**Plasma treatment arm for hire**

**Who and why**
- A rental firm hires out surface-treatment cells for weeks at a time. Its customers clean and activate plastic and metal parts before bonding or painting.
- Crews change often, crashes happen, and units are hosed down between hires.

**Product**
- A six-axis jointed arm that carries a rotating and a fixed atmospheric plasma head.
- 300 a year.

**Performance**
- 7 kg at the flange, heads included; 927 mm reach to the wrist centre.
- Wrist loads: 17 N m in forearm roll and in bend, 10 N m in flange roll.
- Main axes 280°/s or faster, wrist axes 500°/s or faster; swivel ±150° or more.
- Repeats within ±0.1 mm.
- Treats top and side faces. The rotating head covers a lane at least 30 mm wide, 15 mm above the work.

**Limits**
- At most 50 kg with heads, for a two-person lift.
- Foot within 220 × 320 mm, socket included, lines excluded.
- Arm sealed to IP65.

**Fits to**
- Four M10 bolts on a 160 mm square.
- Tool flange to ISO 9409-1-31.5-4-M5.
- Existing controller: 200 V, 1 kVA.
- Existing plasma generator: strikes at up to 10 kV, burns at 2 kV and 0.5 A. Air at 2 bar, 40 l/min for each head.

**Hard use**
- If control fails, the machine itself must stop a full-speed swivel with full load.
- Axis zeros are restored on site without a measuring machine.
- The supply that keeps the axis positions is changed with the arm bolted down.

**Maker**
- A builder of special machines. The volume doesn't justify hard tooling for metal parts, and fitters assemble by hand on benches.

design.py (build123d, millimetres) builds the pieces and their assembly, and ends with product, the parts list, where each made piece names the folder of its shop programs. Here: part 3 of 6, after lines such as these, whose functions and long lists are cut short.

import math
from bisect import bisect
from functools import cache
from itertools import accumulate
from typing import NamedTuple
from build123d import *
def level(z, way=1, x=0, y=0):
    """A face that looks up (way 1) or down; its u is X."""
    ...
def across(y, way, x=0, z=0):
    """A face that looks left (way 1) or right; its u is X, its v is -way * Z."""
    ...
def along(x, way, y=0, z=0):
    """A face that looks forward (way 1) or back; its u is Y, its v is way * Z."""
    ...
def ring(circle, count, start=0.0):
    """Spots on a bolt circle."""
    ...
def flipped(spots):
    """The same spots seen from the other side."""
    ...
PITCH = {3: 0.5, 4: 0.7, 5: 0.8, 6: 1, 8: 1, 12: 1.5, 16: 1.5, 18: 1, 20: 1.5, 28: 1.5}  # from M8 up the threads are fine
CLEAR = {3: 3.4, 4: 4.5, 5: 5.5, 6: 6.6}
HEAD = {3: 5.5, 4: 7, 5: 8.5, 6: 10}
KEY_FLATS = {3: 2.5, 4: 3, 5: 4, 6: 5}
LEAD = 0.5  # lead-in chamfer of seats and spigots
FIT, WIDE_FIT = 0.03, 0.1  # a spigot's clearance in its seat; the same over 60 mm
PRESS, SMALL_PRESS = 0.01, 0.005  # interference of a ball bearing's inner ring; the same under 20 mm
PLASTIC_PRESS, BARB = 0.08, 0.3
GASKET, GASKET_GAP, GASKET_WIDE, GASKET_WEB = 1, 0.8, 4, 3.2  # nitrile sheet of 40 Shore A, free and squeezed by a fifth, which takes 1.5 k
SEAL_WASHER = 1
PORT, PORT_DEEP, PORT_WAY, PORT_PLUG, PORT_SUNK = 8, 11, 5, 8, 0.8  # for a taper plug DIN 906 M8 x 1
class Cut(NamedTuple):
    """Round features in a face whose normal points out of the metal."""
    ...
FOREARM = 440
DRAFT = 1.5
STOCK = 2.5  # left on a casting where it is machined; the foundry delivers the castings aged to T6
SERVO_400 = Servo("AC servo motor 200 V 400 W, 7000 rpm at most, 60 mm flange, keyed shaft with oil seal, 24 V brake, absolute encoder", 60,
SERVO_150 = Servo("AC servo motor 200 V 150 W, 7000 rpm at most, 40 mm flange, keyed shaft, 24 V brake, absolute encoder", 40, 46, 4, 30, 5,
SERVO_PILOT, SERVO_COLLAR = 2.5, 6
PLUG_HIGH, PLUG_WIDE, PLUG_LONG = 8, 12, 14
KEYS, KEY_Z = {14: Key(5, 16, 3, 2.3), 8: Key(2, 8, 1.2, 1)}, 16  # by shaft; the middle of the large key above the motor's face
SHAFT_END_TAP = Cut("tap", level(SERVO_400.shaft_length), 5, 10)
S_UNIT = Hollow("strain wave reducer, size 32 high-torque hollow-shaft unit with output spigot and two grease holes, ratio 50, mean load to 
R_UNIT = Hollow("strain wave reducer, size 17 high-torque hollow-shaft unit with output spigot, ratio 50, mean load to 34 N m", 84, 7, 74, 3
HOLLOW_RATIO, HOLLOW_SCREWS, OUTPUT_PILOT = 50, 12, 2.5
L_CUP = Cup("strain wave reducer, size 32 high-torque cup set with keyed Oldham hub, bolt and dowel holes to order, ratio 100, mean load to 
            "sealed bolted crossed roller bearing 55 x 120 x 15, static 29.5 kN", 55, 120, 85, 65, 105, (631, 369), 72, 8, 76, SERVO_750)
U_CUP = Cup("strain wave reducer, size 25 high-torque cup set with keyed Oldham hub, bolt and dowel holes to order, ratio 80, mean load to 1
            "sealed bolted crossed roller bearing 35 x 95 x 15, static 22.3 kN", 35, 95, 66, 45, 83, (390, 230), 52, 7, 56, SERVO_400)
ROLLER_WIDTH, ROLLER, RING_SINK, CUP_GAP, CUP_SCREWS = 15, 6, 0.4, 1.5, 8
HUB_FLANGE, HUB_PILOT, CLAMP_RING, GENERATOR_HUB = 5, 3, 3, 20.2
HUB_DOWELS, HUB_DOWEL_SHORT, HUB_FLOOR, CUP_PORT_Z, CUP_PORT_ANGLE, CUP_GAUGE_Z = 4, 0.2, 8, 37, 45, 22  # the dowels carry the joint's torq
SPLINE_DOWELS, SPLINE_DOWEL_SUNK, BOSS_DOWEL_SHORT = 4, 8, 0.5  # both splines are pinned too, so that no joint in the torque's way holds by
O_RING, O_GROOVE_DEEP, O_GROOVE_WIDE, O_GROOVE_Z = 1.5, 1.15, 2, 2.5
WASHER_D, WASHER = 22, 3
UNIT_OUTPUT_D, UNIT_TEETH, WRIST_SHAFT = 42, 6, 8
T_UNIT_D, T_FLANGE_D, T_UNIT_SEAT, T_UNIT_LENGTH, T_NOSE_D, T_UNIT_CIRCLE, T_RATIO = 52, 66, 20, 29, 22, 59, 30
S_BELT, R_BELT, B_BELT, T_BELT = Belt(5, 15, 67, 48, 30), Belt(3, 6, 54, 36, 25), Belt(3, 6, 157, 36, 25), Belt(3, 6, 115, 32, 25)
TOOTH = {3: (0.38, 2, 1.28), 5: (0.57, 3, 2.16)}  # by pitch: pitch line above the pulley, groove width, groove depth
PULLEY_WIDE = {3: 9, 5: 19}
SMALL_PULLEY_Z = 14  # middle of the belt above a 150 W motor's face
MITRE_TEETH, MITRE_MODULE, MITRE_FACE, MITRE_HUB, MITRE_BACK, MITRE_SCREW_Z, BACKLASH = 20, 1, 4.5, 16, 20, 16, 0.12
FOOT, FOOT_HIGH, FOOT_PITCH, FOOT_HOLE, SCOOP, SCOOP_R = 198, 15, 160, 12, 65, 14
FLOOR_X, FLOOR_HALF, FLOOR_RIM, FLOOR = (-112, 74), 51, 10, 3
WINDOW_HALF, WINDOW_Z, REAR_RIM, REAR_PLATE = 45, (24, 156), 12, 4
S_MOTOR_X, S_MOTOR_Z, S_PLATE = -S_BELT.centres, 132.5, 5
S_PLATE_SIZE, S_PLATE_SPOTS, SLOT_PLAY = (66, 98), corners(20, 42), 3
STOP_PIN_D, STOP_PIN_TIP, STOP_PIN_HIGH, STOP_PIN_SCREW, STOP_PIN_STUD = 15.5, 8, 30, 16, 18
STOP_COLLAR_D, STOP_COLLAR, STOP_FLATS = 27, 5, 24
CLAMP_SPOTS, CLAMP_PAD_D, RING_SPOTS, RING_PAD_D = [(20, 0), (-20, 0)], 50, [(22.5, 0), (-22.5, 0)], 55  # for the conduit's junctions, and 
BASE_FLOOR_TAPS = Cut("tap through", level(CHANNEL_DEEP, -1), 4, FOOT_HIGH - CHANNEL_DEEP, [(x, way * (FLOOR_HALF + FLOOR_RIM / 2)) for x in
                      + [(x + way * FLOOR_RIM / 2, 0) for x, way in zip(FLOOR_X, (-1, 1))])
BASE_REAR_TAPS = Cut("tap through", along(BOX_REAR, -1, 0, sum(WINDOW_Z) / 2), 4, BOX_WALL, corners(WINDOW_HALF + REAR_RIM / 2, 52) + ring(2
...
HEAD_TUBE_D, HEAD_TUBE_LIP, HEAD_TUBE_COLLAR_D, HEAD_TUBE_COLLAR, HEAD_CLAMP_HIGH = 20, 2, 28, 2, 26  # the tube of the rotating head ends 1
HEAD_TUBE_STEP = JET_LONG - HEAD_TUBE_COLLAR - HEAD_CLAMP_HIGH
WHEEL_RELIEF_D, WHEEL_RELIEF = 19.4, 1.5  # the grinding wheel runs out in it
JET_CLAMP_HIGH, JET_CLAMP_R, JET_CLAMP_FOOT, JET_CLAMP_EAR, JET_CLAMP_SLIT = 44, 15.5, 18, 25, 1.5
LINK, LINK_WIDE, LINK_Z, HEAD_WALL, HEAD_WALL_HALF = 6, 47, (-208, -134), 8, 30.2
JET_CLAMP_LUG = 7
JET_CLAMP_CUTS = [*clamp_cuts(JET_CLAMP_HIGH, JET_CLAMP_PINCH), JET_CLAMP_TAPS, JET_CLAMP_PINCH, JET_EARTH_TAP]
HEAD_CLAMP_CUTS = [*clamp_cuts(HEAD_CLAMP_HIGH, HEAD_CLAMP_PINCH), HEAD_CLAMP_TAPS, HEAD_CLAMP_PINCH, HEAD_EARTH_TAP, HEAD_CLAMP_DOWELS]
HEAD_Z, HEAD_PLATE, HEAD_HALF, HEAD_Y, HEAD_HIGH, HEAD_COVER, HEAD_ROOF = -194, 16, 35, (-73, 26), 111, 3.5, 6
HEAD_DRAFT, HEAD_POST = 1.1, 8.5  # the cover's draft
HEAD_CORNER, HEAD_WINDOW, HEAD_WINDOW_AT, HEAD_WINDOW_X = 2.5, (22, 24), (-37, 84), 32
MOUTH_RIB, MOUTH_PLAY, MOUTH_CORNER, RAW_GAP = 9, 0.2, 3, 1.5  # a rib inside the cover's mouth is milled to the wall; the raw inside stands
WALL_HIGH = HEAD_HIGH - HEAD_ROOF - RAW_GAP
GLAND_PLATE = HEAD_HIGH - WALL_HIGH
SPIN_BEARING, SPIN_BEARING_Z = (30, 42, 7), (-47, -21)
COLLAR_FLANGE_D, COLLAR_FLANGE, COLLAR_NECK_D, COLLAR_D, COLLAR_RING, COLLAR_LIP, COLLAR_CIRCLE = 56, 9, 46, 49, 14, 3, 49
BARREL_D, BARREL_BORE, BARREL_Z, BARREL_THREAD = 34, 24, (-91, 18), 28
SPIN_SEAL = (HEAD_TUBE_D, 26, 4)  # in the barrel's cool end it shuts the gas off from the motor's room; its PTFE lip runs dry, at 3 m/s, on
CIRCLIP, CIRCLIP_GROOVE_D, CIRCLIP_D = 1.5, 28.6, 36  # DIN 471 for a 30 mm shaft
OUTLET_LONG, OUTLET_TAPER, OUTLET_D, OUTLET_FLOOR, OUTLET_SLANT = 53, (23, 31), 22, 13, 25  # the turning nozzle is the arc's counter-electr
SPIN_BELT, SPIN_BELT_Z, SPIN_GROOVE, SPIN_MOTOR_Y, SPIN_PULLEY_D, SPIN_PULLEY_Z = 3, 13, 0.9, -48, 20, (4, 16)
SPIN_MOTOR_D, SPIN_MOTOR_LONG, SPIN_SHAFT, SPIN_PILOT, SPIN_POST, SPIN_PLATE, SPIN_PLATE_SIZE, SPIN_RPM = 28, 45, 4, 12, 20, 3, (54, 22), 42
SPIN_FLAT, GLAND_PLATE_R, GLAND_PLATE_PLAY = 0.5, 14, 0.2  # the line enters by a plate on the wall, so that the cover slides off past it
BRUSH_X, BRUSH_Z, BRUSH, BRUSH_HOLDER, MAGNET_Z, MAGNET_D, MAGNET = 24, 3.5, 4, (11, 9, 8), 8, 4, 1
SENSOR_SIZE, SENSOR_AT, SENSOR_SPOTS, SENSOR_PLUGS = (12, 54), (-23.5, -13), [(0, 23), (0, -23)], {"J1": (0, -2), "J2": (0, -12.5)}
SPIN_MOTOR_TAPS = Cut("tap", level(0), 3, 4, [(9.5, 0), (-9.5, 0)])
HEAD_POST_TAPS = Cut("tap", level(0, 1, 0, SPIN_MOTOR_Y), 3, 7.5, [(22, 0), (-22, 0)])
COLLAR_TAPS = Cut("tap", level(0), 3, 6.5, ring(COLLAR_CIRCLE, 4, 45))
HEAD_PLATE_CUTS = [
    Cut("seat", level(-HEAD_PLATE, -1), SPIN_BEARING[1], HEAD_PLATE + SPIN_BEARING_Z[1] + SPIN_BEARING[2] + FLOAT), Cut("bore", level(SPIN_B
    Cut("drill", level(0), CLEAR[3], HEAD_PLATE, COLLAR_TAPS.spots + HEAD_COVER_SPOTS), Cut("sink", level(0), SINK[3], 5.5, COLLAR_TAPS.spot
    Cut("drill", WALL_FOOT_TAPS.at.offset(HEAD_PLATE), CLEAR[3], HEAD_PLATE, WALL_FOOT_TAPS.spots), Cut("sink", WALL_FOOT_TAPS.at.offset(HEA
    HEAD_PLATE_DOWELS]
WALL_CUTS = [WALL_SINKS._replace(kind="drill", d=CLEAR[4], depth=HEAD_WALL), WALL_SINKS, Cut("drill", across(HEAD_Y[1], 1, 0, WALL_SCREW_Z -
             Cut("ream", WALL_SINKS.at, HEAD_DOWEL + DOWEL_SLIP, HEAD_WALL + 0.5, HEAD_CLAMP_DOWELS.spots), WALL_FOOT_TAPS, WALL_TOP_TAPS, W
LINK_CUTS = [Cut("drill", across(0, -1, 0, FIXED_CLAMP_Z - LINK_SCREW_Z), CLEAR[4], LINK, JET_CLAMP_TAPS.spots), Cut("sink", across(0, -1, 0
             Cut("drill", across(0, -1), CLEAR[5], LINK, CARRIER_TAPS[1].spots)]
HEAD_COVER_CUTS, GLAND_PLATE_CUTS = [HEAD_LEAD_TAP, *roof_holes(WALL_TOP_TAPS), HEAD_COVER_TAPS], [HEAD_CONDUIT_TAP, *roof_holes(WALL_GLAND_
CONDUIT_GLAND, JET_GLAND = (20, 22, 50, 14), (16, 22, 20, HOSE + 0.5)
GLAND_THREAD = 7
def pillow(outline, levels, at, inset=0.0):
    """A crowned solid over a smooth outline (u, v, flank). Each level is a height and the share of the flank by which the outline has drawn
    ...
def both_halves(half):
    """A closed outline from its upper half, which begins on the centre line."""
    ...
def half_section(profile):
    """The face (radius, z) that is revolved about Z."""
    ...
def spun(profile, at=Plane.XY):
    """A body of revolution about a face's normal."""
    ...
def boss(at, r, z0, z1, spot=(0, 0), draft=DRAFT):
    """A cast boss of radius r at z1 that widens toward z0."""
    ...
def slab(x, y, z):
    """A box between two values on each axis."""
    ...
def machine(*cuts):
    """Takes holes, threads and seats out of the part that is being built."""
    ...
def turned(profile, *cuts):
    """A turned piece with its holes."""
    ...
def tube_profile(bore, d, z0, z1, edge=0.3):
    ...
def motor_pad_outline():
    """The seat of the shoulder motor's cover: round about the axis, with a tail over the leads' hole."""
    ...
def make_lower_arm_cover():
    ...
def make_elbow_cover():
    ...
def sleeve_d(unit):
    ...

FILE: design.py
def fork_flare(inset, x0):
    """The round of the tube, widening forward; it rounds the fork's rear corners."""
    return spun([(0, x0), (TUBE_D / 2 - inset, x0), (FORK_FLARE_R - inset, FORK_FLARE_X), (FORK_FLARE_R + 5, 2 * FOREARM), (0, 2 * FOREARM)], Plane((0, 0, 0), (0, 0.6, 0.8), (1, 0, 0)))


@cache
def fork_skin():
    outline = [(x, -z, FORK_CROWN) for x, z in FORK_HALF_OUTLINE[:0:-1]] + [(x, z, FORK_CROWN) for x, z in FORK_HALF_OUTLINE]
    with BuildPart() as skin:
        add(pillow(outline, [(0, 0), (16, 0.2), (32, 0.55), (FORK_SIDE + STOCK, 1.08)], across(0, -1)))
        add(fork_flare(0.9, TUBE_X[1] - FORK_SPIGOT), mode=Mode.INTERSECT)
        mirror(about=Plane.XZ)
        add(boss(FORK_SPLITTER_TAPS.at, CLAMP_PAD_D / 2, -9, 0, draft=0))
    return skin.part


@cache
def fork_gap():
    """What the core leaves between the cheeks."""
    with BuildPart() as gap:
        with BuildSketch(level(0, 1, GAP_X + STOCK + FOOT / 2)):
            RectangleRounded(FOOT, 2 * GAP_HALF, 3)
        extrude(amount=FOOT / 2, both=True)
        add(boss(across(0, -1, FOREARM), B_HUB_R, -GAP_HALF - 1, -B_HUB_Y, draft=0), mode=Mode.SUBTRACT)
    return gap.part

@cache
def fork_room():
    with BuildPart() as room:
        with BuildSketch(along(TUBE_X[1] + FORK_FLANGE + STOCK, 1)):
            RectangleRounded(2 * BAY_HALF, 2 * BAY_HIGH, BAY_R)
        extrude(amount=GAP_X - BAY_WALL - TUBE_X[1] - FORK_FLANGE - STOCK)
        add(fork_flare(BAY_WALL + 0.5, TUBE_X[1]), mode=Mode.INTERSECT)
        add([boss(tap.at, SCREW_BOSS_R + 0.5, 0, -13, spot) for tap in FORK_COVER_TAPS.values() for spot in FORK_COVER_SPOTS[:3]], mode=Mode.SUBTRACT)
        with BuildSketch(across(0, 1, sum(BAY_WINDOW_X) / 2)):
            RectangleRounded(BAY_WINDOW_X[1] - BAY_WINDOW_X[0], 2 * BAY_WINDOW_HALF, 4)
        extrude(amount=FORK_SIDE + STOCK, both=True)
        with BuildSketch(along(GAP_X - BAY_WALL - 1, 1)):
            RectangleRounded(*HATCH, 6)
        extrude(amount=BAY_WALL + STOCK + 2)
        add(boss(along(TUBE_X[1], 1), FORK_BORE / 2 - STOCK, -3 * FORK_SPIGOT, FORK_FLANGE + STOCK + 2, draft=0))
    return room.part


def make_fork():
    with BuildPart() as fork:
        add(fork_skin())
        add(fork_gap(), mode=Mode.SUBTRACT)
        add(fork_room(), mode=Mode.SUBTRACT)
        add(slab((0, 2 * FOREARM), (-FORK_SIDE, FORK_SIDE), (-FOOT, FOOT)), mode=Mode.INTERSECT)
        add(spun([(TUBE_MOUTH / 2 - FIT / 2, 0), (FOOT, 0), (FOOT, 2 * FORK_SPIGOT), (0, 2 * FORK_SPIGOT), (0, FORK_SPIGOT), (TUBE_MOUTH / 2 - FIT / 2, FORK_SPIGOT, LEAD)], along(TUBE_X[1], -1)), mode=Mode.SUBTRACT)
        with BuildSketch(level(0, 1, GAP_X + HATCH_SEAT_R)):  # the hatch's seat
            SlotOverall(2 * GAP_HALF - 1, 2 * HATCH_SEAT_R, rotation=90)
        extrude(amount=FOOT / 2, both=True, mode=Mode.SUBTRACT)
        machine(*FORK_CUTS)
    return fork.part


FORK_COVER_OUTLINE = both_halves(FORK_COVER_HALF_OUTLINE)


@cache
def fork_cover_skin():
    with BuildPart() as skin:
        add(pillow(FORK_COVER_OUTLINE, [(-STOCK, -0.01), (7, 0.06), (14.5, 0.25), (20, 0.56), (FORK_COVER_HIGH, 1)], level(0)))
        with BuildSketch(level(FORK_COVER_HIGH - 7)):
            with Locations(*[(x, 0) for x in OVAL_X]):
                SlotOverall(*OVAL, rotation=90)
        extrude(amount=8, taper=5)
    return skin.part


@cache
def fork_cover_room():
    with BuildPart() as room:
        add(pillow(FORK_COVER_OUTLINE, [(-STOCK, -0.01), (6, 0.055), (12.5, 0.21), (17, 0.46), (FORK_COVER_HIGH - COVER_WALL, 0.86)], level(0), COVER_WALL))
        add([boss(level(0, -1), SCREW_BOSS_R + 1, -30, 2 * STOCK, spot, 0) for spot in FORK_COVER_SPOTS], mode=Mode.SUBTRACT)
    return room.part


@cache
def make_fork_cover():
    with BuildPart() as cover:
        add(fork_cover_skin())
        add(fork_cover_room(), mode=Mode.SUBTRACT)
        split(bisect_by=level(0))
        machine(*FORK_COVER_CUTS, FORK_COVER_RELIEF)
    return cover.part


@cache
def wrist_skin():
    with BuildPart() as skin:
        for way, y in ((-1, -WRIST_Y[0]), (1, WRIST_Y[1])):
            with BuildSketch(across(0, way)) as side:
                Circle(WRIST_R)
                Rectangle(WRIST_BLOCK_X, 2 * WRIST_R, align=(Align.MIN, Align.CENTER))
                fillet(side.vertices().group_by(Axis.X)[-1], 12)
            extrude(amount=y + STOCK, taper=DRAFT)
        add(spun([(0, WRIST_NECK_X), (WRIST_D / 2 - 6, WRIST_NECK_X), (WRIST_D / 2, WRIST_NECK_X + 1), (WRIST_D / 2, T_OUTPUT_X - T_UNIT_SEAT + STOCK), (0, T_OUTPUT_X - T_UNIT_SEAT + STOCK)], along(0, 1)))
    return skin.part


WRIST_FACE = Cut("sink", across(WRIST_D / 2 + 1, 1), 2 * WRIST_NECK_X - 1, WRIST_D / 2 + 1 - WRIST_Y[1])  # clears the hub of the left cheek


def make_wrist_body():
    with BuildPart() as wrist:
        add(wrist_skin())
        add(slab((-FOOT, T_OUTPUT_X - T_UNIT_SEAT), (WRIST_Y[0], FOOT), (-FOOT, FOOT)), mode=Mode.INTERSECT)
        machine(WRIST_FACE, *WRIST_CUTS, WRIST_DOWELS, *WRIST_SIDE_CUTS)
    return wrist.part


# ---------------------------------------------------------------- Turned pieces of the arm
# A profile lists radius and z round the section; a third number is a chamfer.

TURRET_PLATE_PROFILE = [(sleeve_d(S_UNIT) / 2, TURRET_PLATE, LEAD), ((TURRET_PLATE_D - WIDE_FIT) / 2, TURRET_PLATE, LEAD), ((TURRET_PLATE_D - WIDE_FIT) / 2, -OUTPUT_PILOT, LEAD), (S_UNIT.output_d / 2, -OUTPUT_PILOT, LEAD),
                        (S_UNIT.output_d / 2, 0), (S_UNIT.shaft_d / 2 + 1.5, 0), (S_UNIT.shaft_d / 2 + 1.5, SHAFT_ROOM), (sleeve_d(S_UNIT) / 2, SHAFT_ROOM)]


def make_turret_plate():
    return turned(TURRET_PLATE_PROFILE, *TURRET_PLATE_CUTS)


def relief(d, z, way):
    """The undercut between a shoulder at z and the thread that runs from it."""
    floor, wide = d / 2 - 0.75 * PITCH[d], 2 * PITCH[d]
    return [(floor, z), (floor, z + way * wide), (d / 2, z + way * wide)]


STOP_PIN_ROOT = [(STOP_PIN_D / 2 + 1, STOP_COLLAR), (STOP_PIN_D / 2, STOP_COLLAR + 1)]
STOP_PIN_PROFILE = [(0, -STOP_PIN_STUD), (STOP_PIN_SCREW / 2, -STOP_PIN_STUD, 0.9), *relief(STOP_PIN_SCREW, 0, -1)[::-1], (STOP_COLLAR_D / 2, 0, 0.3), (STOP_COLLAR_D / 2, STOP_COLLAR, LEAD), *STOP_PIN_ROOT,
                    (STOP_PIN_TIP / 2, STOP_PIN_HIGH, LEAD), (0, STOP_PIN_HIGH)]


def make_stop_pin():
    """It tapers, so that it yields over most of its length."""
    with BuildPart() as pin:
        revolve(half_section(STOP_PIN_PROFILE), Axis.Z)
        add(slab((-STOP_COLLAR_D, STOP_COLLAR_D), (-STOP_FLATS / 2, STOP_FLATS / 2), (-STOP_PIN_STUD, STOP_PIN_HIGH)), mode=Mode.INTERSECT)
    return pin.part


def sleeve_profile(unit, length, web):
    """A liner that keeps the cables off the spinning bore. Its seat is tight in the web."""
    r, end, barb = sleeve_d(unit) / 2, SLEEVE_COLLAR - length, SHAFT_ROOM - web - 0.15
    seat, crest = r + PLASTIC_PRESS / 2, r + PLASTIC_PRESS / 2 + BARB
    return [(r - SLEEVE_WALL, SLEEVE_COLLAR, 1), (r + 3, SLEEVE_COLLAR, 0.3), (r + 3, 0), (seat, 0), (seat, barb), (crest, barb), (crest, barb - 0.5), (r - 0.2, barb - 2.5), (r - 0.2, end, 0.3), (r - SLEEVE_WALL, end, LEAD)]


S_SLEEVE_PROFILE, R_SLEEVE_PROFILE = sleeve_profile(S_UNIT, S_SLEEVE_LONG, TURRET_PLATE), sleeve_profile(R_UNIT, R_SLEEVE_LONG, TUBE_WEB)


def make_s_sleeve():
    return turned(S_SLEEVE_PROFILE)


def make_r_sleeve():
    return turned(R_SLEEVE_PROFILE)


def pulley_r(pitch, teeth):
    return teeth * pitch / (2 * math.pi) - TOOTH[pitch][0]


def grooves(pitch, teeth, z0, z1):
    """Cuts the round grooves of an HTD pulley."""
    _, wide, deep = TOOTH[pitch]
    with BuildSketch(level(z0)) as slots:
        with PolarLocations(pulley_r(pitch, teeth) - deep + wide, teeth):
            SlotOverall(2 * wide, wide)
    extrude(slots.sketch, amount=z1 - z0, mode=Mode.SUBTRACT)


S_PULLEY_R, R_PULLEY_R = (pulley_r(belt.pitch, belt.driven) for belt in (S_BELT, R_BELT))
S_PULLEY_PROFILE = [(S_UNIT.input_d / 2, HOLLOW_PULLEY_PILOT, LEAD), (S_PULLEY_R, HOLLOW_PULLEY_PILOT, 0.3), (S_PULLEY_R, -S_PULLEY_LONG, 0.3), (S_UNIT.input_d / 2, -S_PULLEY_LONG, LEAD),
                    (S_UNIT.input_d / 2, -S_PULLEY_WEB), (S_UNIT.bore / 2, -S_PULLEY_WEB, 0.3), (S_UNIT.bore / 2, 0), (S_UNIT.input_d / 2, 0)]
R_PULLEY_PROFILE = [(R_UNIT.input_d / 2, HOLLOW_PULLEY_PILOT, LEAD), (R_PULLEY_COLLAR_D / 2, HOLLOW_PULLEY_PILOT, 0.3), (R_PULLEY_COLLAR_D / 2, -R_PULLEY_COLLAR, 0.3), (R_PULLEY_R, -R_PULLEY_COLLAR),
                    (R_PULLEY_R, -R_PULLEY_LONG, 0.3), (R_UNIT.bore / 2, -R_PULLEY_LONG, 0.3), (R_UNIT.bore / 2, 0), (R_UNIT.input_d / 2, 0)]
S_PULLEY_HOLES = Cut("drill", level(-S_PULLEY_WEB, -1), CLEAR[S_UNIT.input_screw], S_PULLEY_WEB, ring(S_UNIT.input_circle, 6))
R_PULLEY_HOLES = Cut("drill", level(-R_PULLEY_LONG, -1), CLEAR[R_UNIT.input_screw], R_PULLEY_LONG, ring(R_UNIT.input_circle, 6))


def make_s_pulley():
    with BuildPart() as pulley:
        revolve(half_section(S_PULLEY_PROFILE), Axis.Z)
        grooves(S_BELT.pitch, S_BELT.driven, -S_PULLEY_LONG, HOLLOW_PULLEY_PILOT)
        machine(S_PULLEY_HOLES)
    return pulley.part


def make_r_pulley():
    with BuildPart() as pulley:
        revolve(half_section(R_PULLEY_PROFILE), Axis.Z)
        grooves(R_BELT.pitch, R_BELT.driven, -R_PULLEY_LONG, -R_PULLEY_COLLAR)
        machine(R_PULLEY_HOLES)
    return pulley.part


def hub_profile(cup):
    """The output of a cup joint: its flange lies on the bearing's inner ring, the seal runs on its shank, and its end centres the flexspline."""
    shank, pilot, hollow = (cup.bearing_bore - FIT / 2) / 2, (cup.boss_bore - FIT) / 2, cup.boss_bore / 2
    return [(0, cup.boss_z + HUB_PILOT), (pilot, cup.boss_z + HUB_PILOT, LEAD), (pilot, cup.boss_z), (shank, cup.boss_z, 1), (shank, 0), ((cup.flange_d - WIDE_FIT) / 2, 0, 0.3),
            ((cup.flange_d - WIDE_FIT) / 2, -HUB_FLANGE, LEAD), (hollow, -HUB_FLANGE, LEAD), (hollow, cup.boss_z - HUB_FLOOR), (0, cup.boss_z - HUB_FLOOR)]


def hub_cuts(cup):
    return [Cut("tap", level(cup.boss_z), cup.boss_screw, 2 * cup.boss_screw, cup.boss_screws), Cut("drill", level(-HUB_FLANGE, -1), CLEAR[cup.screw], HUB_FLANGE, ring(cup.inner_circle, CUP_SCREWS)),
            Cut("ream", level(0), cup.screw + 1, HUB_FLANGE + 0.5, ring(cup.inner_circle, HUB_DOWELS, 22.5)), hub_inlet(cup), boss_dowel_holes(cup)]


def boss_dowel_holes(cup):
    """Their dowels end just under the top of the flexspline's boss, and the clamp ring shuts them in."""
    return Cut("ream", level(cup.boss_z), cup.boss_screw, cup.boss + BOSS_DOWEL_SHORT, cup.boss_dowels)


def hub_inlet(cup):
    """Oil or grease goes in here, into the middle of the cup."""
    return Cut("tap through", level(cup.boss_z - HUB_FLOOR, -1), PORT, HUB_FLOOR + HUB_PILOT)


def make_l_hub():
    return turned(hub_profile(L_CUP), *hub_cuts(L_CUP))


def make_u_hub():
    return turned(hub_profile(U_CUP), *hub_cuts(U_CUP))


def adapter_profile(cup):
    """It lies on the circular spline, closes the reducer's room with an O-ring and centres the motor."""
    r, groove = (cup.spline_d - FIT) / 2, cup.spline_d / 2 - O_GROOVE_DEEP
    return [(cup.servo.pilot / 2, 0, 0.3), (r, 0, LEAD), (r, O_GROOVE_Z), (groove, O_GROOVE_Z), (groove, O_GROOVE_Z + O_GROOVE_WIDE), (r, O_GROOVE_Z + O_GROOVE_WIDE), (r, cup.adapter, LEAD), (cup.servo.pilot / 2, cup.adapter, LEAD)]


def adapter_cuts(cup):
    return [Cut("tap through", level(cup.adapter), cup.servo.screw, cup.adapter, ring(cup.servo.circle, 4, 45)), Cut("drill", level(cup.adapter), CLEAR[cup.screw], cup.adapter, ring(cup.circle, CUP_SCREWS, 22.5))]


def make_l_adapter():
    return turned(adapter_profile(L_CUP), *adapter_cuts(L_CUP))


def make_u_adapter():
    return turned(adapter_profile(U_CUP), *adapter_cuts(U_CUP))


def clamp_ring_profile(cup):
    return tube_profile(cup.boss_bore, cup.boss_d, 0, CLAMP_RING)


def clamp_ring_holes(cup):
    return Cut("drill", level(CLAMP_RING), CLEAR[cup.boss_screw], CLAMP_RING, cup.boss_screws)


def make_l_clamp_ring():
    return turned(clamp_ring_profile(L_CUP), clamp_ring_holes(L_CUP))


def make_u_clamp_ring():
    return turned(clamp_ring_profile(U_CUP), clamp_ring_holes(U_CUP))


WASHER_PROFILE = tube_profile(CLEAR[SHAFT_END_TAP.d], WASHER_D, 0, WASHER)


def make_shaft_washer():
    return turned(WASHER_PROFILE)


# Trunnion and cross shaft; z runs from the wrist's centre to the right
TRUNNION_FACE, TRUNNION_PILOT = -WRIST_Y[0], 3
CROSS_SHOULDERS = (TRUNNION_Y[0] - BEARING_FLANGE[1] + CROSS_BEARING[2], TRUNNION_Y[1] + BEARING_FLANGE[1] - CROSS_BEARING[2])
TRUNNION_PROFILE = [((CROSS_BEARING[1] - SMALL_PRESS) / 2, TRUNNION_Y[0], 0.3), (TRUNNION_NOSE_D / 2, TRUNNION_Y[0], LEAD), (TRUNNION_NOSE_D / 2, TRUNNION_FACE - TRUNNION_PILOT), ((WRIST_ROOM_D - FIT) / 2, TRUNNION_FACE - TRUNNION_PILOT, LEAD),
                    ((WRIST_ROOM_D - FIT) / 2, TRUNNION_FACE), ((SUPPORT_BEARING[0] + PRESS) / 2, TRUNNION_FACE, LEAD), ((SUPPORT_BEARING[0] + PRESS) / 2, -SUPPORT_Y), (TRUNNION_COLLAR_D / 2, -SUPPORT_Y, 0.3),
                    (TRUNNION_COLLAR_D / 2, TRUNNION_Y[1], 0.3), ((CROSS_BEARING[1] - SMALL_PRESS) / 2, TRUNNION_Y[1], 0.3)]
TRUNNION_HOLES = Cut("drill", level(TRUNNION_Y[1]), CLEAR[3], TRUNNION_Y[1] - TRUNNION_FACE, WRIST_TRUNNION_TAPS.spots)
CROSS_SEAT = (WRIST_SHAFT + SMALL_PRESS) / 2
CROSS_PROFILE = [(0, CROSS_Y[0]), (CROSS_SEAT, CROSS_Y[0], LEAD), (CROSS_SEAT, CROSS_SHOULDERS[0]), (CROSS_COLLAR_D / 2, CROSS_SHOULDERS[0]), (CROSS_COLLAR_D / 2, CROSS_SHOULDERS[1]),
                 (CROSS_SEAT, CROSS_SHOULDERS[1]), (CROSS_SEAT, CROSS_Y[1], LEAD), (0, CROSS_Y[1])]
PULLEY_SPACER_PROFILE = tube_profile(WRIST_SHAFT + 0.2, CROSS_COLLAR_D + 0.8, TRUNNION_Y[1] + BEARING_FLANGE[1], WRIST_BELT_Y - PULLEY_WIDE[3] / 2)
CROSS_KEYS = (MITRE_SCREW_Z, WRIST_BELT_Y)


def keyseat(shaft, z):
    add(Pos(0, 0, z) * make_key(shaft), mode=Mode.SUBTRACT)


def make_trunnion():
    return turned(TRUNNION_PROFILE, TRUNNION_HOLES)


def make_cross_shaft():
    with BuildPart() as shaft:
        revolve(half_section(CROSS_PROFILE), Axis.Z)
        for z in CROSS_KEYS:
            keyseat(WRIST_SHAFT, z)
    return shaft.part


def make_pulley_spacer():
    return turned(PULLEY_SPACER_PROFILE)


FLANGE_PROFILE = [(0, -FLANGE_PILOT), ((FLANGE_PILOT_D - FIT) / 2, -FLANGE_PILOT, 0.3), ((FLANGE_PILOT_D - FIT) / 2, 0), ((ISO_D - FIT) / 2, 0, 0.3), ((ISO_D - FIT) / 2, FLANGE_THICK, LEAD),
                  (ISO_RECESS_D / 2, FLANGE_THICK, LEAD), (ISO_RECESS_D / 2, FLANGE_THICK - ISO_RECESS), (0, FLANGE_THICK - ISO_RECESS)]


def make_tool_flange():
    return turned(FLANGE_PROFILE, *FLANGE_CUTS, FLANGE_DOWELS)


# ---------------------------------------------------------------- Plates and boards


def make_floor_plate():
    with BuildPart() as plate:
        with BuildSketch(level(0, 1, sum(FLOOR_X) / 2)):
            RectangleRounded(FLOOR_X[1] - FLOOR_X[0] + 2 * FLOOR_RIM, 2 * (FLOOR_HALF + FLOOR_RIM), 8)
        extrude(amount=FLOOR)
        machine(*FLOOR_CUTS)
    return plate.part


def make_connector_plate():
    with BuildPart() as plate:
        with BuildSketch():
            RectangleRounded(2 * (WINDOW_HALF + REAR_RIM), WINDOW_Z[1] - WINDOW_Z[0] + 2 * REAR_RIM, 8)
            with Locations((0, REAR_SOCKET_TAPS.at.origin.Y)):
                RectangleRounded(SOCKET_BODY[0] + 1, SOCKET_BODY[1] + 1, 2, mode=Mode.SUBTRACT)
        extrude(amount=REAR_PLATE)
        machine(*REAR_CUTS)
    return plate.part


def motor_plate_holes(servo, spots):
    """The motor's pilot, and the slots by which the belt is tightened."""
    Circle(servo.pilot / 2 + 0.2, mode=Mode.SUBTRACT)
    with Locations(*spots):
        SlotCenterToCenter(SLOT_PLAY, CLEAR[servo.screw], mode=Mode.SUBTRACT)


def make_s_motor_plate():
    with BuildPart() as plate:
        with BuildSketch():
            RectangleRounded(*S_PLATE_SIZE, 5)
            motor_plate_holes(SERVO_400, S_PLATE_SPOTS)
        extrude(amount=S_PLATE)
        machine(S_PLATE_TAPS)
    return plate.part


def make_motor_plate():
    with BuildPart() as plate:
        with BuildSketch() as outline:
            Polygon(*MOTOR_PLATE_OUTLINE, align=None)
            fillet(outline.vertices(), 4)
            motor_plate_holes(SERVO_150, MOTOR_PLATE_SPOTS)
        extrude(amount=MOTOR_PLATE)
        machine(MOTOR_PLATE_TAPS)
    return plate.part


def holed_plate(size, thick, corner, spots, *bores):
    """A flat plate with holes for M3 screws."""
    with BuildPart() as plate:
        with BuildSketch():
            RectangleRounded(*size, corner)
            with Locations(*spots):
                Circle(CLEAR[3] / 2, mode=Mode.SUBTRACT)
            for d in bores:
                Circle(d / 2, mode=Mode.SUBTRACT)
        extrude(amount=thick)
    return plate.part


def make_hatch():
    return holed_plate(HATCH_PLATE, HATCH_THICK, 5, HATCH_SPOTS)


def make_spin_motor_plate():
    return holed_plate(SPIN_PLATE_SIZE, SPIN_PLATE, 4, HEAD_POST_TAPS.spots + SPIN_MOTOR_TAPS.spots, SPIN_PILOT + 0.3)


def make_battery_board():
    return holed_plate(BOARD_SIZE, BOARD, BOARD_CORNER, BOARD_SPOTS)


def make_sensor_board():
    return holed_plate(SENSOR_SIZE, BOARD, BOARD_CORNER, SENSOR_SPOTS)


def band_gasket(middle, spots, screw):
    """A narrow band along the edge of a sketch, with an eye that grips each screw."""
    line = middle.face().outer_wire()
    with BuildPart() as sheet:
        with BuildSketch():
            add(Face(line.offset_2d(GASKET_WIDE / 2)))
            add(Face(line.offset_2d(-GASKET_WIDE / 2)), mode=Mode.SUBTRACT)
            with Locations(*spots):
                Circle(screw / 2 + GASKET_WEB)
                Circle(screw / 2, mode=Mode.SUBTRACT)
        extrude(amount=GASKET)
    return sheet.part


def make_floor_gasket():
    middle = Pos(sum(FLOOR_X) / 2, 0) * RectangleRounded(FLOOR_X[1] - FLOOR_X[0] + FLOOR_RIM, 2 * FLOOR_HALF + FLOOR_RIM, 10)
    return band_gasket(middle, BASE_FLOOR_TAPS.spots, BASE_FLOOR_TAPS.d)


def make_connector_gasket():
    return band_gasket(RectangleRounded(2 * WINDOW_HALF + REAR_RIM, WINDOW_Z[1] - WINDOW_Z[0] + REAR_RIM, 10), BASE_REAR_TAPS.spots, BASE_REAR_TAPS.d)


def make_hatch_gasket():
    return band_gasket(RectangleRounded(2 * HATCH_SPOTS[0][0], (HATCH[1] + HATCH_PLATE[1]) / 2, 4), HATCH_SPOTS, FORK_HATCH_TAPS.d)


def make_motor_cover_gasket():
    middle = Face(motor_pad_outline().outer_wire().offset_2d(MOTOR_COVER_SPOTS[0][0] - MOTOR_PAD_R))
    return band_gasket(middle, flipped(MOTOR_COVER_SPOTS), TURRET_COVER_TAPS.d)


def rim_gasket(cover, posts=()):
    """Cut to the rim of a cover that stands on XY, with a tab to each screw post that stands free of the rim."""
    rim = cover.faces().filter_by(Plane.XY).group_by(Axis.Z)[0].sort_by(SortBy.AREA)[-1]
    with BuildPart() as sheet:
        with BuildSketch():
            add(rim)
            for u, v in posts:
                SlotCenterPoint((1.25 * u, 1.25 * v), (u, v), 2 * SCREW_BOSS_R)
            if posts:
                add(Face(rim.outer_wire()), mode=Mode.INTERSECT)
                with Locations(*posts):
                    Circle(CLEAR[4] / 2, mode=Mode.SUBTRACT)
        extrude(amount=GASKET)
    return sheet.part


def make_arm_cover_gasket():
    return rim_gasket(ARM_COVER_TAPS.at.to_local_coords(make_lower_arm_cover()))


def make_elbow_gasket():
    return rim_gasket(make_elbow_cover(), ELBOW_COVER_SPOTS)


def make_fork_gasket():
    return rim_gasket(make_fork_cover())


GUARD_Y_ENDS = (GUARD_LOW_Z - GUARD_Z - GUARD_END, GUARD_END)
GUARD_SPOTS = RING_SPOTS + [(0, GUARD_LOW_Z - GUARD_Z)]
GUARD_HOLES = Cut("drill", level(GUARD), CLEAR[4], GUARD, GUARD_SPOTS)


def make_conduit_guard():
    with BuildPart() as guard:
        with BuildSketch(across(GUARD_Y_ENDS[1], -1)) as angle:
            Polygon((-GUARD_HALF, 0), (GUARD_HALF + GUARD, 0), (GUARD_HALF + GUARD, GUARD_FLANGE[0]), (GUARD_HALF, GUARD_FLANGE[0]), (GUARD_HALF, GUARD), (-GUARD_HALF, GUARD), align=None)
            fillet(angle.vertices().sort_by_distance((GUARD_HALF, GUARD))[0], GUARD_BEND)
            fillet(angle.vertices().sort_by_distance((GUARD_HALF + GUARD, 0))[0], GUARD_BEND + GUARD)
        extrude(amount=GUARD_Y_ENDS[1] - GUARD_Y_ENDS[0])
        with BuildSketch(along(0, 1)):
            Polygon((GUARD_Y_ENDS[0], 0), (GUARD_Y_ENDS[1], 0), (GUARD_Y_ENDS[1], GUARD_FLANGE[0]), (GUARD_Y_ENDS[0], GUARD_FLANGE[1]), align=None)
        extrude(amount=2 * GUARD_HALF, both=True, mode=Mode.INTERSECT)
        machine(GUARD_HOLES)
    return guard.part


CONDUIT_CLAMP_CUTS = [Cut("seat", across(CLAMP_WIDE / 2, 1, 0, CLAMP_Z), CLAMP_BORE, CLAMP_WIDE), Cut("drill", level(0, -1), CLEAR[4], CLAMP_FOOT, RING_SPOTS)]


def make_conduit_clamp():
    with BuildPart() as clamp:
        with BuildSketch(across(0, -1)):
            Rectangle(2 * CLAMP_HALF, CLAMP_FOOT, align=(Align.CENTER, Align.MIN))
            with Locations((0, CLAMP_Z)):
                Circle(CLAMP_R)
        extrude(amount=CLAMP_WIDE / 2, both=True)
        fillet([edge for edge in clamp.edges().filter_by(Axis.Y) if abs(edge.center().Z - CLAMP_FOOT) < 0.01 and abs(edge.center().X) < CLAMP_R], 3.2)
        machine(*CONDUIT_CLAMP_CUTS)
    return clamp.part

# ---------------------------------------------------------------- The tool


def make_tool_plate():
    with BuildPart() as plate:
        with BuildSketch(level(TOOL_PLATE_Z[0])):
            RectangleRounded(*TOOL_PLATE, 4)
        extrude(amount=TOOL_PLATE_Z[1] - TOOL_PLATE_Z[0])
        machine(*TOOL_PLATE_CUTS, TOOL_EARTH_TAP)
    return plate.part


def post_outline():
    """The corners of the slotted profile, one side after the other."""
    edge = POST / 2
    half = [(edge - SLOT_DEEP, SLOT_WIDE / 2 - (SLOT_DEEP - SLOT_LIP - SLOT_SIDE)), (edge - SLOT_LIP - SLOT_SIDE, SLOT_WIDE / 2), (edge - SLOT_LIP, SLOT_WIDE / 2), (edge - SLOT_LIP, SLOT_MOUTH / 2), (edge, SLOT_MOUTH / 2), (edge, edge - 1)]
    side = flipped(half[::-1]) + half
    return [(u * c - v * s, u * s + v * c) for c, s in ((1, 0), (0, 1), (-1, 0), (0, -1)) for u, v in side]


POST_LONG = TOOL_PLATE_Z[0] - POST_END


def make_post():
    with BuildPart() as post:
        with BuildSketch():
            Polygon(*post_outline(), align=None)
            Circle(POST_CORE / 2, mode=Mode.SUBTRACT)
        extrude(amount=POST_LONG)
    return post.part


def make_bracket():
    with BuildPart() as bracket:
        with BuildSketch(along(0, 1)):
            Polygon((0, 0), (BRACKET, 0), (BRACKET, BRACKET_WALL), (BRACKET_WALL, BRACKET_WALL), (BRACKET_WALL, BRACKET), (0, BRACKET), align=None)
        extrude(amount=BRACKET_LONG / 2, both=True)
        machine(*BRACKET_CUTS)
    return bracket.part


def make_carrier():
    with BuildPart() as carrier:
        with BuildSketch(along(CARRIER_X[0], 1)):
            Rectangle(2 * CARRIER_HALF, CARRIER_HIGH - CARRIER_HALF, align=(Align.CENTER, Align.MAX))
            with Locations((0, CARRIER_HALF - CARRIER_HIGH)):
                Circle(CARRIER_HALF)
        extrude(amount=CARRIER_X[1] - CARRIER_X[0])
        with BuildSketch(along(CARRIER_X[1], 1)):  # the post's channel
            RectangleRounded(POST + POST_PLAY, 2 * (CARRIER_TOP - POST_END + POST_CORNER), POST_CORNER)
        extrude(amount=-POST / 2 - CARRIER_X[1], mode=Mode.SUBTRACT)
        machine(*CARRIER_CUTS)
    return carrier.part


def make_link_plate():
    with BuildPart() as link:
        with BuildSketch(across(LINK, -1, sum(CARRIER_TAP_X) / 2 + 3, sum(LINK_Z) / 2 - LINK_SCREW_Z)):
            RectangleRounded(LINK_WIDE, LINK_Z[1] - LINK_Z[0], 4)
        extrude(amount=LINK)
        machine(*LINK_CUTS)
    return link.part


def wall_outline(y, half, heights, corner):
    """The wall, or the cover's mouth, as seen from the carrier: half is its half width on the head plate."""
    low, high = heights
    with BuildSketch(across(y, -1, 0, low)) as outline:
        Trapezoid(2 * (half - low * math.tan(math.radians(HEAD_DRAFT))), high - low, 90 - HEAD_DRAFT, align=(Align.CENTER, Align.MIN))
        fillet(outline.vertices().group_by(Axis.Y)[-1], corner)
    return outline.sketch


def make_head_wall():
    with BuildPart() as wall:
        extrude(wall_outline(HEAD_Y[1], HEAD_WALL_HALF, (0, WALL_HIGH), MOUTH_CORNER + LEAD), amount=HEAD_WALL)
        machine(*WALL_CUTS)
    return wall.part


def make_head_plate():
    with BuildPart() as plate:
        with BuildSketch(level(0, 1, 0, sum(HEAD_Y) / 2)):
            RectangleRounded(2 * HEAD_HALF, HEAD_Y[1] - HEAD_Y[0], HEAD_CORNER)
        extrude(amount=-HEAD_PLATE)
        machine(*HEAD_PLATE_CUTS)
    return plate.part


@cache
def head_cover_skin():
    with BuildPart() as skin:
        with BuildSketch(level(-STOCK, 1, 0, HEAD_Y[0])):
            Rectangle(2 * HEAD_HALF, HEAD_Y[1] - HEAD_Y[0] + 2 * STOCK, align=(Align.CENTER, Align.MIN))
        extrude(amount=HEAD_HIGH + STOCK, taper=HEAD_DRAFT)
        fillet([edge for edge in skin.edges() if edge.center().Z > 0], HEAD_CORNER)
    return skin.part


@cache
def head_cover_room():
    """Open below and toward the wall, with a screw post in each far corner and the rib round the mouth."""
    half = HEAD_HALF - HEAD_COVER
    with BuildPart() as room:
        with BuildSketch(level(-STOCK, 1, 0, HEAD_Y[0] + HEAD_COVER)):
            Rectangle(2 * half, HEAD_Y[1] - HEAD_Y[0] + 2 * STOCK, align=(Align.CENTER, Align.MIN))
        extrude(amount=HEAD_HIGH - HEAD_ROOF + STOCK, taper=HEAD_DRAFT)
        with BuildSketch(level(-STOCK, 1, 0, HEAD_Y[0] + HEAD_COVER)):
            with Locations((half, 0), (-half, 0)):
                RectangleRounded(2 * HEAD_POST, 2 * HEAD_POST, 3)
        extrude(amount=HEAD_HIGH, mode=Mode.SUBTRACT)
        split(bisect_by=across(HEAD_Y[1] - MOUTH_RIB, -1))
        extrude(wall_outline(HEAD_Y[1] - MOUTH_RIB, HEAD_WALL_HALF + MOUTH_PLAY - STOCK, (-STOCK, WALL_HIGH - STOCK), MOUTH_CORNER), amount=-MOUTH_RIB - 3 * STOCK)
    return room.part


def tongue(r):
    """The outline of the gland plate: round about the barrel's axis, and straight out to the back of the wall."""
    with BuildSketch(level(WALL_HIGH)) as outline:
        Circle(r)
        Rectangle(2 * r, HEAD_Y[1], align=(Align.CENTER, Align.MIN))
    return outline.sketch


def make_gland_plate():
    with BuildPart() as plate:
        extrude(tongue(GLAND_PLATE_R), amount=GLAND_PLATE)
        machine(*GLAND_PLATE_CUTS)
    return plate.part


def make_head_cover():
    with BuildPart() as cover:
        add(head_cover_skin())
        add(head_cover_room(), mode=Mode.SUBTRACT)
        add(slab((-FOOT, FOOT), (-FOOT, HEAD_Y[1]), (0, FOOT)), mode=Mode.INTERSECT)
        with BuildSketch(along(HEAD_WINDOW_X, 1, *HEAD_WINDOW_AT)):
            RectangleRounded(*HEAD_WINDOW, 1.5)
        extrude(amount=HEAD_COVER, mode=Mode.SUBTRACT)
        extrude(wall_outline(HEAD_Y[1], HEAD_WALL_HALF + MOUTH_PLAY, (0, WALL_HIGH), MOUTH_CORNER), amount=MOUTH_RIB + RAW_GAP, mode=Mode.SUBTRACT)
        extrude(tongue(GLAND_PLATE_R + GLAND_PLATE_PLAY), amount=GLAND_PLATE, mode=Mode.SUBTRACT)
        machine(*HEAD_COVER_CUTS)
    return cover.part


def clamp_blank(high):
    with BuildPart() as clamp:
        with BuildSketch(level(-high / 2)):
            Circle(JET_CLAMP_R)
            Polygon((-JET_CLAMP_EAR, -JET_CLAMP_FOOT), (JET_CLAMP_R, -JET_CLAMP_FOOT), (JET_CLAMP_R, 0), (0, JET_CLAMP_LUG), (-JET_CLAMP_EAR, JET_CLAMP_LUG), align=None)
        extrude(amount=high)
        fillet([edge for edge in clamp.edges().filter_by(Axis.Z) if abs(edge.center().Y - JET_CLAMP_LUG) < 0.01 and -JET_CLAMP_R < edge.center().X < 0], 5.2)
    return clamp.part


def slit_clamp(high, cuts):
    with BuildPart() as clamp:
        add(clamp_blank(high))
        add(slab((-JET_CLAMP_EAR, 0), (-JET_CLAMP_SLIT / 2, JET_CLAMP_SLIT / 2), (-high, high)), mode=Mode.SUBTRACT)
        machine(*cuts)
    return clamp.part


def make_jet_clamp():
    return slit_clamp(JET_CLAMP_HIGH, JET_CLAMP_CUTS)


def make_head_clamp():
    return slit_clamp(HEAD_CLAMP_HIGH, HEAD_CLAMP_CUTS)


JET_PROFILE = [(JET_BORE / 2, 0), ((JET_D - FIT) / 2, 0, LEAD), ((JET_D - FIT) / 2, JET_LONG, LEAD), (JET_BORE / 2, JET_LONG)]
JET_TAPS = [Cut("tap", face, JET_THREAD, JET_THREAD_LONG + 1.5) for face in (level(0, -1), level(JET_LONG))]
HEAD_TUBE_END, HEAD_LAND_END, HEAD_TUBE_NECK = JET_THREAD_LONG - HEAD_TUBE_LIP, HEAD_TUBE_STEP - WHEEL_RELIEF, JET_LONG - HEAD_TUBE_COLLAR
HEAD_TUBE_PROFILE = [(STAY_BORE / 2, HEAD_TUBE_END), (HEAD_TUBE_D / 2, HEAD_TUBE_END, 1), (HEAD_TUBE_D / 2, HEAD_LAND_END), (WHEEL_RELIEF_D / 2, HEAD_LAND_END), (WHEEL_RELIEF_D / 2, HEAD_TUBE_STEP),
                     ((JET_D - FIT) / 2, HEAD_TUBE_STEP, LEAD), ((JET_D - FIT) / 2, HEAD_TUBE_NECK),
                     (HEAD_TUBE_COLLAR_D / 2, HEAD_TUBE_NECK), (HEAD_TUBE_COLLAR_D / 2, JET_LONG, 0.3), (JET_BORE / 2, JET_LONG), (JET_BORE / 2, JET_THREAD_LONG), (STAY_BORE / 2, JET_THREAD_LONG)]
NOZZLE_THROAT_Z, DRILL_POINT = 15 - NOZZLE_LONG, math.tan(math.radians(31))
NOZZLE_PROFILE = [(NOZZLE_BORE / 2, -NOZZLE_LONG), (NOZZLE_D / 2, -NOZZLE_LONG, 2), (NOZZLE_D / 2, -NOZZLE_COLLAR - (JET_D - 1 - NOZZLE_D) / 2), ((JET_D - 1) / 2, -NOZZLE_COLLAR), ((JET_D - 1) / 2, 0), *relief(JET_THREAD, 0, 1),
                  (JET_THREAD / 2, JET_THREAD_LONG, 0.6), (NOZZLE_THROAT / 2, JET_THREAD_LONG), (NOZZLE_THROAT / 2, NOZZLE_THROAT_Z), (NOZZLE_BORE / 2, NOZZLE_THROAT_Z - (NOZZLE_THROAT - NOZZLE_BORE) / 2 * DRILL_POINT)]
CAP_NOSE = JET_THREAD_LONG + LINER_LONG + JET_O_GAP - JET_LONG  # through an O-ring it presses the liner down, and through the spring the stays
STAYS_TOP = SWIRL_Z + SWIRL + STAY_LONG
CAP_SPRING_SEAT = STAYS_TOP + STAY_SPRING - JET_LONG
CAP_PROFILE = [(CAP_BORE / 2, CAP_SPRING_SEAT), (LINER_BORE / 2, CAP_SPRING_SEAT), (LINER_BORE / 2, CAP_NOSE), (LINER_D / 2, CAP_NOSE, 0.3), (LINER_D / 2, -JET_THREAD_LONG),
               (JET_THREAD / 2, -JET_THREAD_LONG, 0.6), *relief(JET_THREAD, 0, -1)[::-1], (CAP_D / 2, 0, 0.3), (CAP_D / 2, CAP_HIGH, LEAD), (CAP_BORE / 2, CAP_HIGH)]
CAP_TAP = Cut("tap", level(CAP_HIGH), JET_GLAND[0], GLAND_THREAD + 2.5)
SWIRL_PROFILE = [(0, 0), (STAY_D / 2, 0, 0.2), (STAY_D / 2, SWIRL, 0.2), (0, SWIRL)]
SWIRL_TAP = Cut("tap through", level(SWIRL), PIN_STEM, SWIRL)
SWIRL_HOLES = [Cut("drill", Plane(Rot(0, 0, a) * Pos(SWIRL_R, 0, SWIRL / 2) * Rot(SWIRL_SLANT, 0, 0)).offset(SWIRL / 2 + 1), SWIRL_HOLE, SWIRL + 2) for a in (0, 120, 240)]
PIN_TOP = SWIRL + PIN_PLUG  # the socket contact of the high-voltage core is pushed over this end
PIN_PROFILE = [(0, -SWIRL_Z), (1, -SWIRL_Z), (PIN_D / 2, 3 - SWIRL_Z), (PIN_D / 2, 0), *relief(PIN_STEM, 0, 1), (PIN_STEM / 2, SWIRL, 0.4), (PIN_PLUG_D / 2, SWIRL), (PIN_PLUG_D / 2, PIN_TOP, 0.4), (0, PIN_TOP)]


def spanner_flats():
    add(slab((-JET_D, JET_D), (-NOZZLE_FLATS / 2, NOZZLE_FLATS / 2), (-JET_LONG, JET_LONG)), mode=Mode.INTERSECT)


def make_head_tube():
    return turned(HEAD_TUBE_PROFILE, JET_TAPS[1])


def make_jet_tube():
    return turned(JET_PROFILE, *JET_TAPS)


def make_jet_nozzle():
    with BuildPart() as nozzle:
        revolve(half_section(NOZZLE_PROFILE), Axis.Z)
        spanner_flats()
    return nozzle.part


def make_jet_cap():
    with BuildPart() as cap:
        revolve(half_section(CAP_PROFILE), Axis.Z)
        spanner_flats()
        machine(CAP_TAP)
    return cap.part


def make_stay_spring():
    return make_flat_ring(STAY_D - 2 * STAY_WIRE, STAY_D, STAY_SPRING)


def make_swirl_insert():
    return turned(SWIRL_PROFILE, SWIRL_TAP, *SWIRL_HOLES)


def make_electrode():
    return turned(PIN_PROFILE)


SPIN_SEAT, CIRCLIP_Z = (SPIN_BEARING[0] + PRESS) / 2, SPIN_BEARING_Z[1] + SPIN_BEARING[2]
BARREL_PROFILE = [(BARREL_BORE / 2, BARREL_Z[0]), (BARREL_D / 2, BARREL_Z[0], LEAD), (BARREL_D / 2, SPIN_BEARING_Z[0], 0.3), (SPIN_SEAT, SPIN_BEARING_Z[0]), (SPIN_SEAT, CIRCLIP_Z), (CIRCLIP_GROOVE_D / 2, CIRCLIP_Z),
                  (CIRCLIP_GROOVE_D / 2, CIRCLIP_Z + CIRCLIP + 0.1), (SPIN_SEAT - 0.05, CIRCLIP_Z + CIRCLIP + 0.1), (SPIN_SEAT - 0.05, BARREL_Z[1], LEAD),
                  (SPIN_SEAL[1] / 2, BARREL_Z[1], 0.3), (SPIN_SEAL[1] / 2, BARREL_Z[1] - SPIN_SEAL[2]), (BARREL_BORE / 2, BARREL_Z[1] - SPIN_SEAL[2])]
BARREL_TAP = Cut("tap", level(BARREL_Z[0], -1), BARREL_THREAD, JET_THREAD_LONG + 2.5)
MAGNET_SEAT = Cut("sink", along(-SPIN_SEAT, -1, 0, MAGNET_Z), MAGNET_D + 0.05, MAGNET + 0.2)
CORD_RADII = [d / 2 - SPIN_GROOVE + SPIN_BELT / 2 for d in (SPIN_BEARING[0], SPIN_PULLEY_D)]  # of the round belt's middle
SPIN_PULLEY_PROFILE = tube_profile(SPIN_SHAFT, SPIN_PULLEY_D, *SPIN_PULLEY_Z)
SPIN_PULLEY_TAP = Cut("tap through", along(SPIN_PULLEY_D / 2, 1, 0, SPIN_PULLEY_Z[0] + 3.5), 3, SPIN_PULLEY_D / 2 - 1)


def hook_holes(z):
    """Two opposite holes for a hook spanner, so that the spindle stays balanced."""
    return [Cut("pilot", across(way * BARREL_D / 2, way, 0, z), HOOK_HOLE, 2) for way in (1, -1)]


BARREL_HOOKS, OUTLET_HOOKS = hook_holes(BARREL_Z[0] + 22), hook_holes(-8)


def belt_groove(r):
    with Locations((0, 0, SPIN_BELT_Z)):
        Torus(r, SPIN_BELT / 2, mode=Mode.SUBTRACT)


def make_barrel():
    with BuildPart() as barrel:
        revolve(half_section(BARREL_PROFILE), Axis.Z)
        belt_groove(CORD_RADII[0])
        machine(BARREL_TAP, MAGNET_SEAT, *BARREL_HOOKS)
    return barrel.part


def make_spin_pulley():
    with BuildPart() as pulley:
        revolve(half_section(SPIN_PULLEY_PROFILE), Axis.Z)
        belt_groove(CORD_RADII[1])
        machine(SPIN_PULLEY_TAP)
    return pulley.part


COLLAR_FLOOR = SPIN_BEARING_Z[0] + HEAD_PLATE
COLLAR_END = COLLAR_FLOOR - COLLAR_LIP
COLLAR_PROFILE = [(SPIN_BEARING[1] / 2, 0, LEAD), (COLLAR_FLANGE_D / 2, 0, 0.3), (COLLAR_FLANGE_D / 2, -COLLAR_FLANGE, LEAD), (COLLAR_NECK_D / 2, -COLLAR_FLANGE), (COLLAR_NECK_D / 2, COLLAR_END + COLLAR_RING),
                  (COLLAR_D / 2, COLLAR_END + COLLAR_RING), (COLLAR_D / 2, COLLAR_END, 2), (SPIN_BEARING[1] / 2 - 2, COLLAR_END, 0.3), (SPIN_BEARING[1] / 2 - 2, COLLAR_FLOOR), (SPIN_BEARING[1] / 2, COLLAR_FLOOR)]
SPACER_PROFILE = tube_profile(SPIN_BEARING[0] + 0.2, BARREL_D, 0, SPIN_BEARING_Z[1] - SPIN_BEARING_Z[0] - SPIN_BEARING[2])
OUTLET_PROFILE = [(0, -OUTLET_LONG), (OUTLET_D / 2, -OUTLET_LONG, 1), (OUTLET_D / 2, -OUTLET_TAPER[1]), (BARREL_D / 2, -OUTLET_TAPER[0]), (BARREL_D / 2, 0, LEAD), *relief(BARREL_THREAD, 0, 1),
                  (BARREL_THREAD / 2, JET_THREAD_LONG, 0.9), (NOZZLE_THROAT / 2, JET_THREAD_LONG), (NOZZLE_THROAT / 2, OUTLET_FLOOR - OUTLET_LONG), (0, OUTLET_FLOOR - OUTLET_LONG - NOZZLE_THROAT / 2 * DRILL_POINT)]
OUTLET_CHANNEL = Cut("drill", Plane(Pos(0, 0, OUTLET_FLOOR - OUTLET_LONG) * Rot(0, 180 - OUTLET_SLANT, 0)).offset(OUTLET_FLOOR + 3), NOZZLE_BORE, OUTLET_FLOOR + 3)


def make_spindle_housing():
    return turned(COLLAR_PROFILE, COLLAR_TAPS)


def make_bearing_spacer():
    return turned(SPACER_PROFILE)


def make_rotary_nozzle():
    return turned(OUTLET_PROFILE, OUTLET_CHANNEL, *OUTLET_HOOKS)


# ---------------------------------------------------------------- Bought parts, to their catalogue sizes


def hexagon(flats, z0, z1, mode=Mode.ADD):
    with BuildSketch(level(z0)) as six:
        RegularPolygon(flats / 2, 6, major_radius=False)
    extrude(six.sketch, amount=z1 - z0, mode=mode)


@cache
def make_screw(standard, d, length):
    shank = [(0, -length), (d / 2, -length, 0.12 * d), (d / 2, 0)]
    with BuildPart() as screw:
        if standard == "ISO4762":
            revolve(half_section(shank + [(HEAD[d] / 2, 0), (HEAD[d] / 2, d, 0.1 * d), (0, d)]), Axis.Z)
            hexagon(KEY_FLATS[d], 0.45 * d, d, Mode.SUBTRACT)
        elif standard == "ISO7380":
            revolve(half_section(shank + [(0.95 * d, 0), (0.95 * d, 0.08 * d), (0.75 * d, 0.35 * d), (0.4 * d, 0.55 * d), (0, 0.55 * d)]), Axis.Z)
            hexagon(0.62 * d, 0.2 * d, 0.55 * d, Mode.SUBTRACT)
        else:  # a set screw
            revolve(half_section(shank + [(0, 0)]), Axis.Z)
            hexagon(d / 2, -d / 2, 0, Mode.SUBTRACT)
    return screw.part


def make_pin(d, length):
    return turned([(0, 0), (d / 2, 0, 0.1 * d), (d / 2, length, 0.1 * d), (0, length)])


def make_spring_pin(d, length):
    """A slotted pin to ISO 8752 with tapered ends, as it sits in its hole. The slot faces -Y."""
    r, wall, slot = d / 2, 0.2 * d, 0.12 * d
    with BuildPart() as pin:
        revolve(half_section([(r - wall, 0), (r - wall / 2, 0), (r, wall), (r, length - wall), (r - wall / 2, length), (r - wall, length)]), Axis.Z)
        add(slab((-slot / 2, slot / 2), (-d, 0), (0, length)), mode=Mode.SUBTRACT)
    return pin.part


def make_o_ring(bore, cord):
    with BuildPart() as seal:
        Torus((bore + cord) / 2, cord / 2)
    return seal.part


@cache
def make_flat_ring(bore, d, thick):
    return turned([(bore / 2, 0), (d / 2, 0), (d / 2, thick), (bore / 2, thick)])


def bonded_seal(cup):
    """Bore, diameter and thickness of the seal under a screw that goes into a reducer's room."""
    return cup.screw + 0.5, 2 * cup.screw - 1, SEAL_WASHER


def motor_section(servo, inset=0.0):
    """A servo's square body, hollowed at the corners for its screws."""
    room = HEAD[servo.screw] / 2 + 0.8
    with BuildSketch() as square:
        Rectangle(servo.side - 2 * inset, servo.side - 2 * inset)
        with Locations(*ring(servo.circle + 2 * math.sqrt(2) * (10 - room), 4, 45)):
            RectangleRounded(20, 20, room, mode=Mode.SUBTRACT)
    return square.sketch


def journal(servo):
    return servo.shaft / 2 + 1.5 * (servo.shaft > WRIST_SHAFT)


def plug_z(servo):
    """Where the keyed plugs for power with brake and for the encoder stand."""
    return -servo.stator - servo.brake / 2, -servo.stator - servo.brake - servo.encoder / 2


def plug(servo, z):
    add(slab((servo.side / 2 - 2, servo.side / 2 + PLUG_HIGH), (-PLUG_WIDE / 2, PLUG_WIDE / 2), (z - PLUG_LONG / 2, z + PLUG_LONG / 2)))


@cache
def make_stator(servo):
    with BuildPart() as stator:
        with BuildSketch():
            RectangleRounded(servo.side, servo.side, servo.side / 8 - 1)
        extrude(amount=-servo.flange)
        extrude(motor_section(servo), amount=-servo.stator)
        add(spun([(0, 0), (servo.pilot / 2, 0), (servo.pilot / 2, SERVO_PILOT, 0.3), (0, SERVO_PILOT)]))
        machine(Cut("drill", level(0), CLEAR[servo.screw], servo.flange, ring(servo.circle, 4, 45)), Cut("bore", level(SERVO_PILOT), 2 * journal(servo) + 0.06, servo.stator + SERVO_PILOT),
                Cut("bore", level(-servo.flange - 5), servo.side / 2 + 1, servo.stator - servo.flange - 13))
    return stator.part


@cache
def make_brake(servo):
    with BuildPart() as brake:
        extrude(level(-servo.stator) * motor_section(servo, 0.5), amount=-servo.brake)
        plug(servo, plug_z(servo)[0])
        machine(Cut("bore", level(-servo.stator), 2 * journal(servo) + 1, servo.brake), Cut("bore", level(plug_z(servo)[0] + 2), 0.65 * servo.side + 1, 4))
    return brake.part


@cache
def make_encoder(servo):
    with BuildPart() as encoder:
        extrude(level(-servo.stator - servo.brake) * motor_section(servo, 1), amount=-servo.encoder)
        chamfer(encoder.edges().group_by(Axis.Z)[0], 1)
        plug(servo, plug_z(servo)[1])
        machine(Cut("bore", level(-servo.stator - servo.brake), 0.65 * servo.side, servo.encoder - 3))
    return encoder.part


@cache
def make_rotor(servo):
    """Shaft, magnets, brake disc and code disc."""
    r, (brake, encoder) = journal(servo), plug_z(servo)
    discs = [(servo.side / 4, -servo.flange - 6, 9 - servo.stator), (0.325 * servo.side, brake + 1.5, brake - 1.5), (0.28 * servo.side, encoder + 1, encoder)]
    with BuildPart() as rotor:
        revolve(half_section([(0, servo.shaft_length), (servo.shaft / 2, servo.shaft_length, LEAD), (servo.shaft / 2, 0), (0, 0)]), Axis.Z)
        add(spun([(0, SERVO_COLLAR), (r, SERVO_COLLAR), (r, encoder), (0, encoder)]))
        add([spun([(0, z0), (radius, z0), (radius, z1), (0, z1)]) for radius, z0, z1 in discs])
        if servo.shaft > WRIST_SHAFT:
            machine(SHAFT_END_TAP)
        keyseat(servo.shaft, key_z(servo))
    return rotor.part


def key_z(servo):
    return KEY_Z if servo.shaft > WRIST_SHAFT else SMALL_PULLEY_Z


@cache
def make_key(shaft):
    """It lies as in its shaft."""
    size = KEYS[shaft]
    with BuildPart() as key:
        with BuildSketch(along(shaft / 2 - size.sunk, 1)):
            SlotOverall(size.length, size.side, rotation=90)
        extrude(amount=size.side)
    return key.part


def keyway(shaft):
    add(slab((0, shaft / 2 + KEYS[shaft].way), (-KEYS[shaft].side / 2, KEYS[shaft].side / 2), (-FOOT, FOOT)), mode=Mode.SUBTRACT)


def output_taps(unit):
    return Cut("tap through", level(unit.output_z), unit.screw, 1.5 * unit.screw, ring(unit.output_circle, HOLLOW_SCREWS))
